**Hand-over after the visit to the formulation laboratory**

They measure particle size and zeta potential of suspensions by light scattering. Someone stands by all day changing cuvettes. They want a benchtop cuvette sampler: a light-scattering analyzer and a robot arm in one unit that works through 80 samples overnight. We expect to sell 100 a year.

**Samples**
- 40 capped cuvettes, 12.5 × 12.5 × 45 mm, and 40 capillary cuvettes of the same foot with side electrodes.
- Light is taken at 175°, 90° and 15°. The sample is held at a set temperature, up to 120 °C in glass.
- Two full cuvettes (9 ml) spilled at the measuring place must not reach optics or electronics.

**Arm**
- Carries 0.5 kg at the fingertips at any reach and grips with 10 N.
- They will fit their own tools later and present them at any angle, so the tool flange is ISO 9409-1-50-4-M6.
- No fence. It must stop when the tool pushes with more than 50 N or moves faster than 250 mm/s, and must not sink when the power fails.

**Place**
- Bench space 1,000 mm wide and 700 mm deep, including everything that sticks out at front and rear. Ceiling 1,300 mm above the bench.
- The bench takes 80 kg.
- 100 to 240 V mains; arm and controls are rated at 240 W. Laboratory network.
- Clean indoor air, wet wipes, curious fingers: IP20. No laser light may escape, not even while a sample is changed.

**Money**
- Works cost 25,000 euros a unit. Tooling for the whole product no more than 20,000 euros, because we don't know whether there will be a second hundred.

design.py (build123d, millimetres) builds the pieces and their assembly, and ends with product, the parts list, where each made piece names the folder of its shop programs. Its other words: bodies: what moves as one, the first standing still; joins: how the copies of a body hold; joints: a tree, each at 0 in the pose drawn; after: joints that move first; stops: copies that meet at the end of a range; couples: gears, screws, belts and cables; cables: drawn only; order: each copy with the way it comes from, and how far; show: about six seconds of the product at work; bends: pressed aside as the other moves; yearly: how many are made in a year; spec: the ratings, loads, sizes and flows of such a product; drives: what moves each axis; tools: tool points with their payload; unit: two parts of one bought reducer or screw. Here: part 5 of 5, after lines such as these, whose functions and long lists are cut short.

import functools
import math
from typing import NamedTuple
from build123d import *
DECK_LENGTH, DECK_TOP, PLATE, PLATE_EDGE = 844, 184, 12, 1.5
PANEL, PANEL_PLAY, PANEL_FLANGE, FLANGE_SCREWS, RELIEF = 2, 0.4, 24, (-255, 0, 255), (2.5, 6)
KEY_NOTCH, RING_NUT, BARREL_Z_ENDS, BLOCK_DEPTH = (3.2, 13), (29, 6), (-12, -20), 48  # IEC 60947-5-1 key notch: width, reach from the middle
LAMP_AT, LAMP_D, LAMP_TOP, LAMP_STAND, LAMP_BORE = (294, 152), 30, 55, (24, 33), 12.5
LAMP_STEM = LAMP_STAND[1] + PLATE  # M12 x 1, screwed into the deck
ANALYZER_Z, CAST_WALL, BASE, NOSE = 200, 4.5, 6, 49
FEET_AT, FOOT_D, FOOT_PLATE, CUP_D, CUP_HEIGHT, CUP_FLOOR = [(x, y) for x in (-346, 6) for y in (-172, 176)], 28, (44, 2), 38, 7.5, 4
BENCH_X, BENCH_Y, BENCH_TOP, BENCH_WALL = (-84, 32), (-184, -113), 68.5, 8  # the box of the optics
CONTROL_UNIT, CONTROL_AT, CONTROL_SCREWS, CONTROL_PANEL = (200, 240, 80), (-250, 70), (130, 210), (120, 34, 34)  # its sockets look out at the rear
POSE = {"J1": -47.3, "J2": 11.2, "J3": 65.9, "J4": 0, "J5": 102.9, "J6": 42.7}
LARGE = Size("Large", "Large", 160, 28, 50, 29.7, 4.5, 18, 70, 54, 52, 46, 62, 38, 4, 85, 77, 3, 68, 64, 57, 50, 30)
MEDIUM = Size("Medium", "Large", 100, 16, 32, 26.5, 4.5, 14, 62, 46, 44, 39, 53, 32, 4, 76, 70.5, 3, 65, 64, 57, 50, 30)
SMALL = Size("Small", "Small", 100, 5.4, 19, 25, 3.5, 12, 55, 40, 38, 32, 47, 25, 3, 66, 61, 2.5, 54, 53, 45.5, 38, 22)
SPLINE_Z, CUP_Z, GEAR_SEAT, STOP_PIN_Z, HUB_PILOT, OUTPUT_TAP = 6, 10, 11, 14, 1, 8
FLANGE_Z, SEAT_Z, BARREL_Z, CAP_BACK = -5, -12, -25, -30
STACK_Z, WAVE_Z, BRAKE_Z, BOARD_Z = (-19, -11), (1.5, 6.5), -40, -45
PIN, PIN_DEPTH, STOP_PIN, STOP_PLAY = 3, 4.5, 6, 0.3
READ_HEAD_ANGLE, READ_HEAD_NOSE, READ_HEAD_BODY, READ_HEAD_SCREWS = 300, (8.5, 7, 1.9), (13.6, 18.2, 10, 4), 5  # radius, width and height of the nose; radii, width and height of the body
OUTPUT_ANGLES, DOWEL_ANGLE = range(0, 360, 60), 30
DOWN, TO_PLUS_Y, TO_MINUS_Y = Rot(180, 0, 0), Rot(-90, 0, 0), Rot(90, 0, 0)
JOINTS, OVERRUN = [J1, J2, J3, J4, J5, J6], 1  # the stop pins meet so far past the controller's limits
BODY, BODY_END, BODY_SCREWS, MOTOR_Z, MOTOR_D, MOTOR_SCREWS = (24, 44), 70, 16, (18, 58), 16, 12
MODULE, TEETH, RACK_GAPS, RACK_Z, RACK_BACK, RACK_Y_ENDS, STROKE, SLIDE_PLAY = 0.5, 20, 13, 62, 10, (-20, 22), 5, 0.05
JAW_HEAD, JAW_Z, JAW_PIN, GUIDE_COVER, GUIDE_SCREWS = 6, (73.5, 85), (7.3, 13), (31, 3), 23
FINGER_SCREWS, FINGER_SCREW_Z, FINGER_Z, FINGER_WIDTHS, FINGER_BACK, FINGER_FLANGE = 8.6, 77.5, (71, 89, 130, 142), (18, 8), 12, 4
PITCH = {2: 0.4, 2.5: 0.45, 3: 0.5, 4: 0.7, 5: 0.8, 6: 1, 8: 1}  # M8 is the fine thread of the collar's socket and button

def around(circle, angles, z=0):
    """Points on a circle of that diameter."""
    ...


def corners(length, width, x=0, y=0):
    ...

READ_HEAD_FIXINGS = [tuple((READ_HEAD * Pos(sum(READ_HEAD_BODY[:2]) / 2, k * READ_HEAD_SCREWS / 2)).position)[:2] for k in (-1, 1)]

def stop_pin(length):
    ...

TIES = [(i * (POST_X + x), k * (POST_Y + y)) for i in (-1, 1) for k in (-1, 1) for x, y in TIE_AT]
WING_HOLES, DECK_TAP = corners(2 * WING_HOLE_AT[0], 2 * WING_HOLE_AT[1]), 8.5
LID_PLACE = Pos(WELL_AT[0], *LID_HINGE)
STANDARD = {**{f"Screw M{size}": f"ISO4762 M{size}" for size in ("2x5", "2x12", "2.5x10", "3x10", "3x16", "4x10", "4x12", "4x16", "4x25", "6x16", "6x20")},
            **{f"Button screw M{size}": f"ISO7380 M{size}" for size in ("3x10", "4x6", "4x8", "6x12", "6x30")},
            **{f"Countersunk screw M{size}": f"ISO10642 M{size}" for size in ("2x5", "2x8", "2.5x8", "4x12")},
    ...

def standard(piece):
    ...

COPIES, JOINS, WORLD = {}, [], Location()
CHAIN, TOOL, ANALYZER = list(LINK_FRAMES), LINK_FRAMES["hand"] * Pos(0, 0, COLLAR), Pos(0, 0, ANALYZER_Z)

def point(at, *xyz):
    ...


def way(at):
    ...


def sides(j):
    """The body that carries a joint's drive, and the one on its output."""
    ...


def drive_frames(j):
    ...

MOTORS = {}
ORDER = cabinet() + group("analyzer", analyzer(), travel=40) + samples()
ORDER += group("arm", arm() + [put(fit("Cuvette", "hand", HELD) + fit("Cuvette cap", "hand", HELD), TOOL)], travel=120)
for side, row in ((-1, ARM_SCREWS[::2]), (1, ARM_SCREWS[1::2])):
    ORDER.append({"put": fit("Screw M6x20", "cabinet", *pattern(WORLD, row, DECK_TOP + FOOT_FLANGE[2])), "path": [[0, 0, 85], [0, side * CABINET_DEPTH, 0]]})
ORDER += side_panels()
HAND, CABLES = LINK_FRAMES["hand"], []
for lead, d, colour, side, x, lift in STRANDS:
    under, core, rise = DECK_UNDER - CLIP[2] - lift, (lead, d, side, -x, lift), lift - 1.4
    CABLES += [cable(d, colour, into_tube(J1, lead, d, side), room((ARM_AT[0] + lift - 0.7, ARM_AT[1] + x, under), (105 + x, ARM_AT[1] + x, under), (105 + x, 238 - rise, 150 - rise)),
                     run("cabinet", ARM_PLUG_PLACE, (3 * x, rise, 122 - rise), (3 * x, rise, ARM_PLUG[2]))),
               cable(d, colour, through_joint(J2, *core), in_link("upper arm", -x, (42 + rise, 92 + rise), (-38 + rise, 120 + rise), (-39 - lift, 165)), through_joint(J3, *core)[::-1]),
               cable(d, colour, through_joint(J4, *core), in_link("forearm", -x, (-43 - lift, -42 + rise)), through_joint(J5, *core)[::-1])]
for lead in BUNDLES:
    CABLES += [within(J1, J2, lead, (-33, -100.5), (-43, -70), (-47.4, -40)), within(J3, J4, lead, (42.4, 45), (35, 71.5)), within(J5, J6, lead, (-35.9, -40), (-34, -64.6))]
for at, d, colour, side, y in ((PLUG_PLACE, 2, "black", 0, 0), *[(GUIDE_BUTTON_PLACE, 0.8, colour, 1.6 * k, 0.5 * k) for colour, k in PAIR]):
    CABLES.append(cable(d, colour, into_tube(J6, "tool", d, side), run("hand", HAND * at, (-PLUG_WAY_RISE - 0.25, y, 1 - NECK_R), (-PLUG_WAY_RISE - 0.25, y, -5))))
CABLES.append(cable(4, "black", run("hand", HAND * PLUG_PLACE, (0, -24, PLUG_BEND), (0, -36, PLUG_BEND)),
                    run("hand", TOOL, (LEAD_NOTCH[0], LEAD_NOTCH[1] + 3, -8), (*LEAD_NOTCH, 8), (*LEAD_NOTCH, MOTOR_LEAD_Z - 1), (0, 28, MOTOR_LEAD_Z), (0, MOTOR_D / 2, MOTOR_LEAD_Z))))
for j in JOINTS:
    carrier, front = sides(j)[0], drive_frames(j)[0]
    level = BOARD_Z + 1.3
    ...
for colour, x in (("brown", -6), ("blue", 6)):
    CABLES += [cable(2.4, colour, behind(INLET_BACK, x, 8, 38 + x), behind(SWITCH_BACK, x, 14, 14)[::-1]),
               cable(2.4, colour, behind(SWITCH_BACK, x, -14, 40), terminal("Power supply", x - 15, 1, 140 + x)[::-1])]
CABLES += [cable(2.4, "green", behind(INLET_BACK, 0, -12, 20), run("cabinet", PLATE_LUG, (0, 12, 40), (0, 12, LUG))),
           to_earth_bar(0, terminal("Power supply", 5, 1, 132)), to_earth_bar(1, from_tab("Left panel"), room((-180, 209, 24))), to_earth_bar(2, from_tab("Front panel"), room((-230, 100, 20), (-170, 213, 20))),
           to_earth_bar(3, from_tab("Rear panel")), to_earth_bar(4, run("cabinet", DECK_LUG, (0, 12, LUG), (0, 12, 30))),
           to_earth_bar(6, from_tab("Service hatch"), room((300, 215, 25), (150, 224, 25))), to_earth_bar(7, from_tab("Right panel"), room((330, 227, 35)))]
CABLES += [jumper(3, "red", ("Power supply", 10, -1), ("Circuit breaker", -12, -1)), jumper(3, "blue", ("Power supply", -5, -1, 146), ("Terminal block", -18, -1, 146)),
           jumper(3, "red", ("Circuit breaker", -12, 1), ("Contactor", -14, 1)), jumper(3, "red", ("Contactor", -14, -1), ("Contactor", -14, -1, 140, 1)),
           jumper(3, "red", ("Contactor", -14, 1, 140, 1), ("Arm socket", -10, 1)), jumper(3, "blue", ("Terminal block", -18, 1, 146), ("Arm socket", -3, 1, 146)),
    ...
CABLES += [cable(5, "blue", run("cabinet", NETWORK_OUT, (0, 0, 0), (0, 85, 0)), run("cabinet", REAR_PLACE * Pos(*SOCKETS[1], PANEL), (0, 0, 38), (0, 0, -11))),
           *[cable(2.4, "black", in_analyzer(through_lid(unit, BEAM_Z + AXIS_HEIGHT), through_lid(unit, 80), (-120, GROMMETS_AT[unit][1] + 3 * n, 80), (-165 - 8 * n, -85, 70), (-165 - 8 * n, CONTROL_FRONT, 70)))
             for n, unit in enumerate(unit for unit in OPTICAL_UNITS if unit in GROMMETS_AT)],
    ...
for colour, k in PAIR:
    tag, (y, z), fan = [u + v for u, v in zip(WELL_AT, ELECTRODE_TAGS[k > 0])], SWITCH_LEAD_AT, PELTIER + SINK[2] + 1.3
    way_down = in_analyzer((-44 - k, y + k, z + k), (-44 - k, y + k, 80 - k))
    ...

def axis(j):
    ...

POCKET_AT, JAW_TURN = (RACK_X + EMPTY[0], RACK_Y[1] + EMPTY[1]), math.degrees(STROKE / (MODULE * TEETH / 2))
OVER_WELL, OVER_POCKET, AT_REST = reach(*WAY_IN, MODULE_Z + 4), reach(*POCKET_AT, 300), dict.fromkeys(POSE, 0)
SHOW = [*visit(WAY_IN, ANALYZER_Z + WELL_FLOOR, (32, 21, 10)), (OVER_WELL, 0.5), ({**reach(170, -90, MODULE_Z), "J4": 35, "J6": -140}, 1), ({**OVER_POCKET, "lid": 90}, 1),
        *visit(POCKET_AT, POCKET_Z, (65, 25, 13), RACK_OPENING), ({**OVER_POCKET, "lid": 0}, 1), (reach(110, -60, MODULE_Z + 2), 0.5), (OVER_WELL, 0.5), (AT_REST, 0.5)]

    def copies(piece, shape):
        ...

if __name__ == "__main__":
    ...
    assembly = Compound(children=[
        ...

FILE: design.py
        *copies("Screw M2.5x10", standard("Screw M2.5x10")),  # Screw M2.5x10
        *copies("Screw M3x10", standard("Screw M3x10")),  # Screw M3x10
        *copies("Screw M3x16", standard("Screw M3x16")),  # Screw M3x16
        *copies("Screw M4x10", standard("Screw M4x10")),  # Screw M4x10
        *copies("Screw M4x12", standard("Screw M4x12")),  # Screw M4x12
        *copies("Screw M4x16", standard("Screw M4x16")),  # Screw M4x16
        *copies("Screw M4x25", standard("Screw M4x25")),  # Screw M4x25
        *copies("Screw M6x16", standard("Screw M6x16")),  # Screw M6x16
        *copies("Screw M6x20", standard("Screw M6x20")),  # Screw M6x20
        *copies("Button screw M3x10", standard("Button screw M3x10")),  # Button screw M3x10
        *copies("Button screw M4x6", standard("Button screw M4x6")),  # Button screw M4x6
        *copies("Button screw M4x8", standard("Button screw M4x8")),  # Button screw M4x8
        *copies("Button screw M6x12", standard("Button screw M6x12")),  # Button screw M6x12
        *copies("Button screw M6x30", standard("Button screw M6x30")),  # Button screw M6x30
        *copies("Countersunk screw M2x5", standard("Countersunk screw M2x5")),  # Countersunk screw M2x5
        *copies("Countersunk screw M2x8", standard("Countersunk screw M2x8")),  # Countersunk screw M2x8
        *copies("Countersunk screw M2.5x8", standard("Countersunk screw M2.5x8")),  # Countersunk screw M2.5x8
        *copies("Countersunk screw M4x12", standard("Countersunk screw M4x12")),  # Countersunk screw M4x12
        *copies("Cover screw", standard("Cover screw")),  # Cover screw
        *copies("Board screw", standard("Board screw")),  # Board screw
        *copies("Shroud screw", standard("Shroud screw")),  # Shroud screw
        *copies("Earth screw", standard("Earth screw")),  # Earth screw
        *copies("Tie rod", standard("Tie rod")),  # Tie rod
        *copies("Finger screw", standard("Finger screw")),  # Finger screw
        *copies("Tapping screw", standard("Tapping screw")),  # Tapping screw
        *copies("Hinge screw", standard("Hinge screw")),  # Hinge screw
        *copies("Heat sink screw", standard("Heat sink screw")),  # Heat sink screw
        *copies("Cell cap screw", standard("Cell cap screw")),  # Cell cap screw
        *copies("Pin 2x6", standard("Pin 2x6")),  # Pin 2x6
        *copies("Pin 2x10", standard("Pin 2x10")),  # Pin 2x10
        *copies("Pin 3x8", standard("Pin 3x8")),  # Pin 3x8
        *copies("Pin 3x16", standard("Pin 3x16")),  # Pin 3x16
        *copies("Pin 6x12", stop_pin(12)),  # Pin 6x12
        *copies("Pin 6x14", stop_pin(14)),  # Pin 6x14
        *copies("Pin 6x18", stop_pin(18)),  # Pin 6x18
        *copies("Pin 6x20", standard("Pin 6x20")),  # Pin 6x20
        *copies("Pin 8x20", standard("Pin 8x20")),  # Pin 8x20
    ])


WHITE, BLACK, DARK, SILVER = "#f3f4f8 paint", "#1b1c20 plastic", "#3d4454 paint", "aluminium"


def made(piece, material, finish):
    return {piece: {"folder": piece.lower().replace(" ", "_"), "material": material, "finish": finish}}


def bought(name, material, finish, grams, *threads, **more):
    return {"bought": name, "material": material, "finish": finish, "grams": grams, **({"threads": list(threads)} if threads else {}), **more}


def thread(d, at, z0, z1, male=False, pitch=None):
    return {"male": male, "d": d, "pitch": pitch or PITCH[d], "from": [*at[:2], z0], "to": [*at[:2], z1]}


def gear_parts(s, size, grams):
    unit = f"strain wave reducer size {size}, {s.ratio}:1, with crossed roller output bearing"
    return {f"{s.name} circular spline": bought(unit, "steel", "steel", grams[0]), f"{s.name} bearing ring": bought(unit, "steel", "steel", grams[1]),
            f"{s.name} output ring": bought(unit, "steel", "steel", grams[2], *[thread(s.output_thread, p, s.length, s.length - OUTPUT_TAP) for p in around(s.output_circle, OUTPUT_ANGLES)]),
            f"{s.name} flexspline": bought(unit, "steel", "steel", grams[3]), f"{s.name} wave generator": bought(unit, "steel", "steel", grams[4])}


def motor_parts(s, rated, peak, grams):
    unit = f"frameless servo motor {s.stator} x 8, 24 V, {rated} N m, peak {peak} N m"
    return {f"{s.name} stator": bought(unit, "steel", "copper", grams[0]), f"{s.name} rotor": bought(unit, "steel", "blackened steel", grams[1])}


PIECES = {}
for piece in ("Shoulder", "Upper arm", "Elbow", "Forearm", "Wrist"):
    PIECES |= made(piece, "aluminium A356", WHITE)
for piece in ("Shoulder cover", "Lower arm cover", "Upper arm cover", "Elbow cover", "Forearm cover", "Forearm cap", "Wrist cover"):
    PIECES |= made(piece, "PA12", WHITE)
for piece in ("Large housing", "Medium housing", "Small housing", "Large end cap", "Small end cap", "Large cable tube", "Medium cable tube", "Small cable tube",
              "Tool plate", "Deck", "Bottom plate", "Stiffener", "Analyzer base"):
    PIECES |= made(piece, "aluminium 6061-T6", SILVER)
for piece in ("Gripper body", "Guide cover", "Locator post", "Optical bench", "Cell block"):
    PIECES |= made(piece, "aluminium 6061-T6", "#1b1c20 anodised aluminium")
for piece in ("Cuvette rack", "Foot cup", "Lamp stand", "Drip tray"):
    PIECES |= made(piece, "acetal (POM)", BLACK)

for piece, material, finish in (
        ("Arm foot", "aluminium 6061-T6", WHITE), ("Tool collar", "aluminium 6061-T6", "#8c93a8 anodised aluminium"), ("Rotor shaft", "stainless steel 303", "stainless steel"), ("Driver board", "FR4", "green plastic"),
        ("Finger", "aluminium 6061-T6", "#1b1c20 paint"), ("Jaw", "free-cutting steel 11SMnPb30", "blackened steel"), ("Pinion", "brass C360", "brass"), ("Finger pad", "rubber NBR", "black rubber"), ("Shroud", "PA12", BLACK),
        ("Corner post", "aluminium 6063-T6", SILVER), ("Front panel", "steel DC01", "#c9cddd paint"), ("Rear panel", "steel DC01", "#c9cddd paint"),
        ("Service hatch", "steel DC01", "#c9cddd paint"), ("Left panel", "steel DC01", DARK), ("Right panel", "steel DC01", DARK), ("Electrical plate", "mild steel S235", "zinc steel"), ("Cell insulator", "phenolic laminate", "brown plastic"),
        ("Light cover", "aluminium A356", "#d6d8e4 paint"), ("Dark cover", "aluminium A356", DARK), ("Trim", "aluminium 5052-H32", "#b5341c paint"), ("Analyzer side plate", "aluminium 5052-H32", DARK),
        ("Key foil", "PC", "#dcdeea plastic"), ("Cell module", "PA12", "#24262e paint"), ("Lid", "PA12", "#24262e paint"), ("Hinge block", "PA12", "#24262e paint"),
        ("Bench lid", "aluminium 5052-H32", "#1b1c20 anodised aluminium"), ("Sink gasket", "foam", "black rubber"), ("Cell collar", "foam", "black rubber"), ("Cell cap", "phenolic laminate", BLACK),
        ("Cuvette spring", "stainless spring steel 301", "stainless steel"), ("Cable guide", "PA12", "white plastic")):
    PIECES |= made(piece, material, finish)
PIECES["Cuvette spring"]["flexible"] = True
PIECES |= {piece: {"bought": size} for piece, size in STANDARD.items()}
for piece in ("Finger screw", "Shroud screw", "Button screw M6x12", "Button screw M6x30", "Panel washer", "Heat sink screw", "Cell cap screw", "Pin 2x10"):
    PIECES[piece]["finish"] = "stainless steel"
PIECES["Deck"]["threads"] = [thread(6, p, 0, DECK_TAP) for p in TIES]
PIECES |= gear_parts(LARGE, 20, (95, 290, 185, 20, 60)) | gear_parts(MEDIUM, 17, (75, 205, 122, 16, 42)) | gear_parts(SMALL, 14, (60, 170, 78, 12, 30))
PIECES |= motor_parts(LARGE, 0.28, 0.5, (75, 28)) | motor_parts(SMALL, 0.13, 0.3, (48, 10))
BRAKE, GEARMOTOR = "spring-applied brake 24 V 4 W, 0.4 N m", "geared servo motor 16 mm, 24 V, 0.25 N m, peak 0.35 N m, with encoder and CAN driver"
LID_DRIVE = "geared servo motor 10 mm, 12 V, 0.05 N m, with encoder and slip clutch"
CAPPED, CAPILLARY = "disposable cuvette 12.5 x 12.5 x 45 with cap", "capillary cuvette with electrodes and plugs"
BARREL = thread(22, (0, 0), -PANEL, BARREL_Z_ENDS[0], True, 1)
PIECES |= {
    "Shaft seal": bought("radial shaft seal 15 x 21 x 3", "rubber NBR", "black rubber", 1),
    "Tube seal": bought("X-ring 10.82 x 1.78, FKM", "rubber FKM", "black rubber", 0.2),
    "Cable clip": bought("miniature tie mount for an M2 screw, with cable tie", "PA6", "white plastic", 0.2), "Cable tie": bought("miniature cable tie 1.8 x 71", "PA6", "white plastic", 0.05),
    "Spacer sleeve": bought("spacer sleeve 4 x 2.7 x 3", "brass", "nickel", 0.1),
    "Read head": bought("absolute optical read head 5 V, SPI at 3.3 V, with a lead of six loose cores", "PPS-GF40", BLACK, 0.6, *[thread(2, at, BOARD_Z, BOARD_Z + READ_HEAD_BODY[3]) for at in READ_HEAD_FIXINGS]),
    **{f"Pin {STOP_PIN}x{s.stop_pin}": bought(f"hardened pull-out dowel pin {STOP_PIN} x {s.stop_pin} with M4 inside thread, DIN 7979", "steel", "steel", round(0.22 * s.stop_pin - 0.6, 1)) for s in (LARGE, MEDIUM, SMALL)},
    "Rating plate": bought("rating label 48 x 42, self-adhesive", "PC", "#2a2f48 plastic", 0.5),
    # The serrated washers are drawn pressed flat
    "Serrated washer": bought("serrated lock washer DIN 6798 A 4.3", "spring steel", "zinc steel", 0.1),
    "Cell window": bought("fused silica window 15 x 1, coated for 658 nm", "glass", "clear", 0.4), "Drain tube": bought("stainless steel tube 6 x 4 x 28, blackened", "stainless steel", "blackened steel", 3.5),
    "Grommet": bought("slit rubber grommet for a 6 mm hole in 2 mm sheet", "rubber EPDM", "black rubber", 0.2),
    "Guide button": bought("push button M8 x 1, 1 NO, 24 V 0.1 A", "stainless steel", "stainless steel", 4, thread(8, (0, 0), 0, -5, True)),
    "Lid motor": bought(LID_DRIVE, "steel", "steel", 16), "Lid motor shaft": bought(LID_DRIVE, "steel", "steel", 1), "Lid switch": bought("reed switch 15 x 4 x 4, 1 NO, 10 to 15 AT, 24 V 0.5 A", "ABS", BLACK, 1),
    "Electrode contacts": bought("pair of gold-plated spring contacts on an insulating frame, 250 V 1 A", "PBT-GF30", "gold", 2),
    "Ring nut": bought("ring nut M22 x 1", "PA6", BLACK, 2, thread(22, (0, 0), 0, RING_NUT[1], pitch=1)),
    "Brake release button": bought("push button M12 x 1, 2 NO, 24 V 2 A", "stainless steel", "stainless steel", 12, thread(12, (0, 0), 0, -PLATE, True, 1)),
    "Earth bar": bought("earth terminal bar, 8 ways", "brass", "brass", 75),
    # The wave spring is drawn as the flat ring that it fills when fitted
    "Wave spring": bought("wave spring washer for a 24 mm bearing", "spring steel", "steel", 0.3),
    "Brake": bought(BRAKE, "steel", "steel", 48), "Brake disc": bought(BRAKE, "steel", "steel", 7),
    "Code disc": bought("reflective code disc 26 mm on a push-on hub", "aluminium", "chrome", 2), "Output encoder ring": bought("ring magnet 14 x 10 x 3, NdFeB N42, magnetised across", "steel", "nickel", 1.7),
    "Standoff": bought("hexagon standoff M2.5 x 15, male and female", "brass", "brass", 2, thread(2.5, (0, 0), CAP_BACK, CAP_BACK + 4, True), thread(2.5, (0, 0), BOARD_Z, BOARD_Z + 6)),
    "Gearmotor": bought(GEARMOTOR, "steel", "steel", 42, *[thread(2, (0, k * MOTOR_SCREWS / 2), MOTOR_Z[1], MOTOR_Z[1] - 5) for k in (-1, 1)]), "Gearmotor shaft": bought(GEARMOTOR, "steel", "steel", 1),
    "Tool socket": bought("M8 panel socket, 4 poles", "brass", "nickel", 5, thread(8, (0, 0), 0, -5, True)), "Tool plug": bought("M8 angled snap-in plug, 4 poles", "TPU", "#8c93a8 plastic", 9),
    "Stop button": bought("emergency stop button 22 mm, twist to release", "PA6", "#d0201a plastic", 30, BARREL), "Stop button block": bought("contact block, 2 NC, 24 V 6 A", "PA6", BLACK, 30),
    "Reset button": bought("push button 22 mm", "PA6", "#252a3c plastic", 18, BARREL), "Reset button block": bought("contact block, 1 NO, 24 V 6 A", "PA6", BLACK, 25),
    "Main switch": bought("rotary knob 22 mm", "PA6", BLACK, 20, BARREL), "Main switch block": bought("main switch, 2 poles, 250 V 10 A", "PA6", BLACK, 40),
    "Network socket": bought("RJ45 panel socket 22 mm", "PA6", BLACK, 15, BARREL), "Network socket block": bought("RJ45 coupler for a 22 mm socket", "PA6", BLACK, 20),
    "Stop legend": bought("legend plate 44 mm", "PC", "#f0b000 plastic", 1), "Reset legend": bought("legend plate 44 mm", "PC", "#b9bfd8 plastic", 1),
    "Goggles sign": bought("safety sign ISO 7010 M004, self-adhesive", "PVC", "#124a86 plastic", 0.5), "Warning sign": bought("safety sign ISO 7010 W018, self-adhesive", "PVC", "#f0b000 plastic", 0.3),
    "Switch plate": bought("label plate 40 x 18, self-adhesive", "PC", "#c9cddd plastic", 0.5),
    "Mains inlet": bought("IEC 60320 C14 inlet with filter and fuse, 250 V 4 A", "PA6", BLACK, 80),
    "Mounting rail": bought("top hat rail EN 60715 35 x 7.5, 480 long", "steel", "zinc steel", 165),
    "Earth tab": bought("weld-on earth tab 6.3 x 0.8", "steel", "steel", 0.7),
    "Winding sleeve": bought("insulating sleeve 3.5 x 2.7 x 7", "PA6", "white plastic", 0.1),
    "Earth lug": bought("ring terminal M4", "copper", "tin", 0.6),
    "Power supply": bought("rail power supply 100-240 V to 24 V, 240 W, 360 W for 3 s", "aluminium", SILVER, 1030), "Terminal block": bought("rail terminal block, 10 ways, 24 A", "PA6", "grey plastic", 90),
    "Circuit breaker": bought("electronic circuit breaker 24 V, 4 channels set to 10 A, 2 A, 1 A and 1 A", "PA6", "grey plastic", 150),
    "Contactor": bought("contactor 24 V DC 20 A with mirror contact, coil 24 V 2 W with suppressor", "PA6", "grey plastic", 220),
    "Arm socket": bought("rail socket, 8 poles, 9 A a pole, keyed and latching", "PA6", "grey plastic", 45), "Arm plug": bought("plug, 8 poles, 9 A a pole, keyed and latching", "PA6", "white plastic", 4),
    "Safety monitor": bought("two-channel safety controller 24 V 3 W with CAN, 2 safe outputs", "PA6", "#f0c000 plastic", 170),
    "Safety relay": bought("safety relay 24 V, 2 channels, 6 A", "PA6", "#f0c000 plastic", 190), "Controller": bought("rail computer 24 V 10 W with CAN, two Ethernet ports and outputs", "aluminium", "dark grey paint", 520),
    "Status lamp": bought("LED dome lamp 30 mm, 24 V 1 W", "PC", "#d9f5b8 plastic", 25, thread(12, (0, 0), -LAMP_STAND[1], -LAMP_STEM, True, 1)),
    "Bumper": bought("self-adhesive bumper 30 x 12 x 6", "TPU", "light grey plastic", 2),
    "Analyzer foot": bought("instrument foot 28 x 10 with M6 stud", "PA6", BLACK, 14, thread(6, (0, 0), -FOOT_PLATE[1], BASE, True)), "Foot plate": bought("large washer 44 x 6.6 x 2", "stainless steel", "stainless steel", 23),
    # The analyzer's electronics are one unit in a shut, earthed case
    "Analyzer control unit": bought("correlator, temperature, electrode and lid controller unit 50 W with its own supply and Ethernet", "aluminium", SILVER, 2800, *[thread(4, p, 0, 9) for p in corners(*CONTROL_SCREWS)]),
    "Laser": bought("diode laser module 658 nm 40 mW, 5 V", "aluminium", "black paint", 40), "Beam splitter": bought("beam splitter 99:1 with piezo modulator and fibre port", "aluminium", "black paint", 15),
    "Attenuator": bought("motorised optical attenuator, density 0 to 6, 5 V", "aluminium", "black paint", 12), "Mirror mount": bought("45 degree mirror in a lockable tilt mount", "aluminium", "black paint", 18),
    "Detector": bought("photon-counting avalanche photodiode module with fibre switch and 658 nm filter, 5 V", "aluminium", "black paint", 70),
    **{piece: bought(name, "brass", "black paint", 4, thread(d, (0, 0), 1.5, -BENCH_WALL, True, pitch)) for piece, name, d, pitch in (
        ("Focusing lens", "lens f 100 in a cell M8 x 1", 8, 1), ("Beam trap", "beam trap M8 x 1", 8, 1), ("Collimator", "single-mode fibre collimator M6 x 0.5 with tilt adjustment", 6, 0.5))},
    "Peltier element": bought("Peltier element 30 x 30, 24 V 36 W, with thermal fuse", "ceramic", "white plastic", 14), "Temperature probe": bought("temperature sensor Pt1000, 3 x 20", "stainless steel", "stainless steel", 1),
    "Heat sink": bought("finned heat sink 60 x 60 x 32 with fan 24 V 1.5 W, 0.7 K/W", "aluminium", SILVER, 130),
    "Cuvette": bought(CAPPED, "PS", "clear", 2.8, prop=True), "Cuvette cap": bought(CAPPED, "LDPE", "#dfe4f4 plastic", 0.8, prop=True),
    "Capillary cuvette": bought(CAPILLARY, "PC", "clear", 8, prop=True), "Capillary plugs": bought(CAPILLARY, "PP", "white plastic", 0.4, prop=True), "Capillary contacts": bought(CAPILLARY, "brass", "gold", 1, prop=True)}

BODIES = {body: [] for body in CHAIN}
for piece, known in COPIES.items():
    for n, (body, _) in enumerate(known):
        BODIES.setdefault(body, []).append(f"{piece}-{n + 1}")
JAW_WAY = way(TOOL * TO_PLUS_Y)

product = {
    "name": "Cuvette sampler with six-axis robot arm",
    "yearly": 100,
    "pieces": PIECES,
    "bodies": BODIES,
    # "glue" is retaining compound on the drives' round seats, which lets go when warmed; on the stop pins it is of low strength, so that an M4 screw draws them cold with under 2 kN.
    # It is thermal epoxy on the temperature probe, and silicone sealant on the cell's windows, cap and drain. All screws of the arm are set with thread locker.
    "joins": JOINS,
    "bends": [["Cuvette spring-1", f"Cuvette-{len(COPIES['Cuvette'])}"]],
    # The ranges of J1 to J6 are the controller's; a degree further, each joint's stop pin meets the end of its groove.
    # Within them, the controller's work space keeps the arm clear of the analyzer, the racks and the deck.
    "joints": [*[{"name": f"J{j.number}", "type": "hinge", "on": CHAIN[j.number - 1], "moves": CHAIN[j.number], "at": point(drive_frames(j)[0], 0, 0, CUP_Z), "axis": axis(j),
                  "range": [round(end - POSE[f"J{j.number}"], 1) for end in (-j.limit, j.limit)]} for j in JOINTS],
               *[{"name": f"J{j.number} rotor", "type": "hinge", "on": sides(j)[0], "moves": f"J{j.number} rotor", "at": point(drive_frames(j)[0], 0, 0, STACK_Z[1]), "axis": axis(j)} for j in JOINTS],
               {"name": "gripper", "type": "hinge", "on": "hand", "moves": "pinion", "at": point(TOOL, 0, 0, MOTOR_Z[1]), "axis": way(TOOL), "range": [-JAW_TURN, JAW_TURN]},
               *[{"name": body, "type": "slide", "on": "hand", "moves": body, "at": point(TOOL, i * JAW_PIN[0], 0, RACK_Z + 4), "axis": [i * v for v in JAW_WAY], "range": [-STROKE, STROKE]}
                 for body, i in (("front jaw", 1), ("rear jaw", -1))],
               {"name": "lid", "type": "hinge", "on": "cabinet", "moves": "lid", "at": point(ANALYZER * LID_PLACE, 0, 0, 0), "axis": [1, 0, 0], "range": [0, 90], "after": OVER_POCKET}],
    "stops": [*[{"joint": body, "at": end, "between": [f"Pin 2x6-{n}", "Gripper body-1"]} for n, body in ((1, "front jaw"), (2, "rear jaw")) for end in (-STROKE, STROKE)],
              {"joint": "lid", "at": 90, "between": ["Lid-1", "Cell module-1"]}],
    "couples": [*[{"follows": f"J{j.number} rotor", "drive": f"J{j.number}", "ratio": j.size.ratio if sides(j)[0] == CHAIN[j.number] else -j.size.ratio, "between": MOTORS[j.number]["between"], "unit": True} for j in JOINTS],
                *[{"follows": body, "drive": "gripper", "ratio": STROKE / JAW_TURN, "between": [f"Jaw-{n}", "Pinion-1"]} for n, body in ((1, "front jaw"), (2, "rear jaw"))]],
    # Stretched out with the payload, weight asks 22 N m of J2, 11 of J3 and 3.6 of J4 and J5; full speed in a quarter second asks 7, 2 and 1 more.
    # The gears pass on 65 %; the brakes hold 64 N m at J1 and J2, and 40 at J3 to J6.
    "drives": [*[{"joint": f"J{j.number}", "by": MOTORS[j.number]["by"], "rated": j.size.rated, "peak": j.size.peak, "speed": j.speed, "brake": True} for j in JOINTS],
               {"joint": "gripper", "by": ["Gearmotor-1", "Gearmotor shaft-1"], "rated": 0.25, "peak": 0.35, "speed": 340},
               {"joint": "lid", "by": ["Lid motor-1", "Lid motor shaft-1"], "rated": 0.05, "peak": 0.08, "speed": 120}],
    "tools": [{"on": "Finger-1", "at": point(TOOL, 0, 0, FINGER_Z[3]), "payload_kg": 0.5}],
    # Mains, 100 to 240 V: fused inlet, two-pole main switch, power supply (24 V, 10 A, 15 A for 3 s). The inlet's earth has its own stud on the electrical plate, locked by serrated washers;
    # from the earth bar on that plate a lead goes to the supply, to each of the four panels, to the hatch and to the deck. The circuit breaker feeds four rails:
    # Drive rail, 24 V, 10 A, through both contactors to the arm's socket. All six axes at rated torque and full speed would take 8 A; the controller holds them and the gripper to 6.5 A.
    #   Four cores AWG 20 (red and black; within a link drawn as one), two contacts of 6.5 A a pole. It feeds each board's three-phase bridge, 8 A, for its motor (red, white and yellow leads; 4.2 A rms at peak torque)
    #   and, through a 0.5 A resettable fuse on J6's board, the tool socket: the gripper's gearmotor has its own controller, on the tool plug's four cores.
    # Brake rail, 24 V, 2 A (1.0 drawn), through two contacts of the safety relay. On the boards it meets nothing but the brakes (blue pairs), so no motor's back voltage can hold them open.
    # Logic rail, 24 V, 1 A (0.4 drawn), never cut: each board's converter, its two microcontrollers, the rotor's optical read head (grey lead) and the magnetic output encoder. The guide button is an input of J6's board.
    #   Brake rail, logic rail and the CAN pair are four cores AWG 26 (blue bundle). The plugs at the tubes' ends pass the tubes' bore; they are not drawn
    # Control rail, 24 V, 1 A (0.85 drawn), to the terminal block: safety relay, contactors' coils, safety monitor and controller, whose output is the status lamp.
    # Stop and reset buttons and the safety monitor are inputs of the safety relay, which drops both contactors and the brake rail.
    # Each joint reports over two channels, each with its own microcontroller, crystal, encoder and CAN transceiver, in counted and check-summed frames: the one that drives the motor reads the rotor;
    # the other, of another family, reads the output and measures the three phase currents again, whose sum must be zero, and it alone can switch the bridge on. The monitor compares the two with
    # each other and with the arm's model, and trips over 50 N or 250 mm/s at the tool, or when they differ or one falls silent. While the release button is held, it bridges the brake rail's contacts
    # and has the boards lift the brakes in pulses, with the drive rail dead, so that the arm can be pushed aside.
    # The analyzer has its own mains inlet, and takes its orders from the controller by the patch lead at the rear. Its control unit feeds laser, modulator, attenuator, detector, Peltier element,
    # fan, electrodes, lid motor and LEDs, and reads the temperature probe and the lid motor's encoder. Laser and electrodes are live only while both reed switches see the lid's magnets.
    # The beam runs under the bench's lid from end to end, apart from the cooling air. It is focused into the cuvette and ends in the trap; yellow fibres take light scattered at 175, 90 and 15 degrees, and the reference beam, to the detector.
    # The grey, the network and the tool's cables have several cores, and so have those of the optical units; each is drawn as one
    "cables": CABLES,
    "order": ORDER,
    "show": [{"move": move, "seconds": seconds} for move, seconds in SHOW],
    "spec": {"grams": 68000, "size": [DECK_LENGTH, 536, None], "volts": 230, "watts": 240, "hot": {"Peltier element-1": 120}, "mates": [["Tool collar-1", "PCD 50"]],
             "work": [{"drive": "gripper", "by": "motor", "out": "front jaw", "travel": 2 * STROKE, "newtons": 10, "rated": 250}]},
}
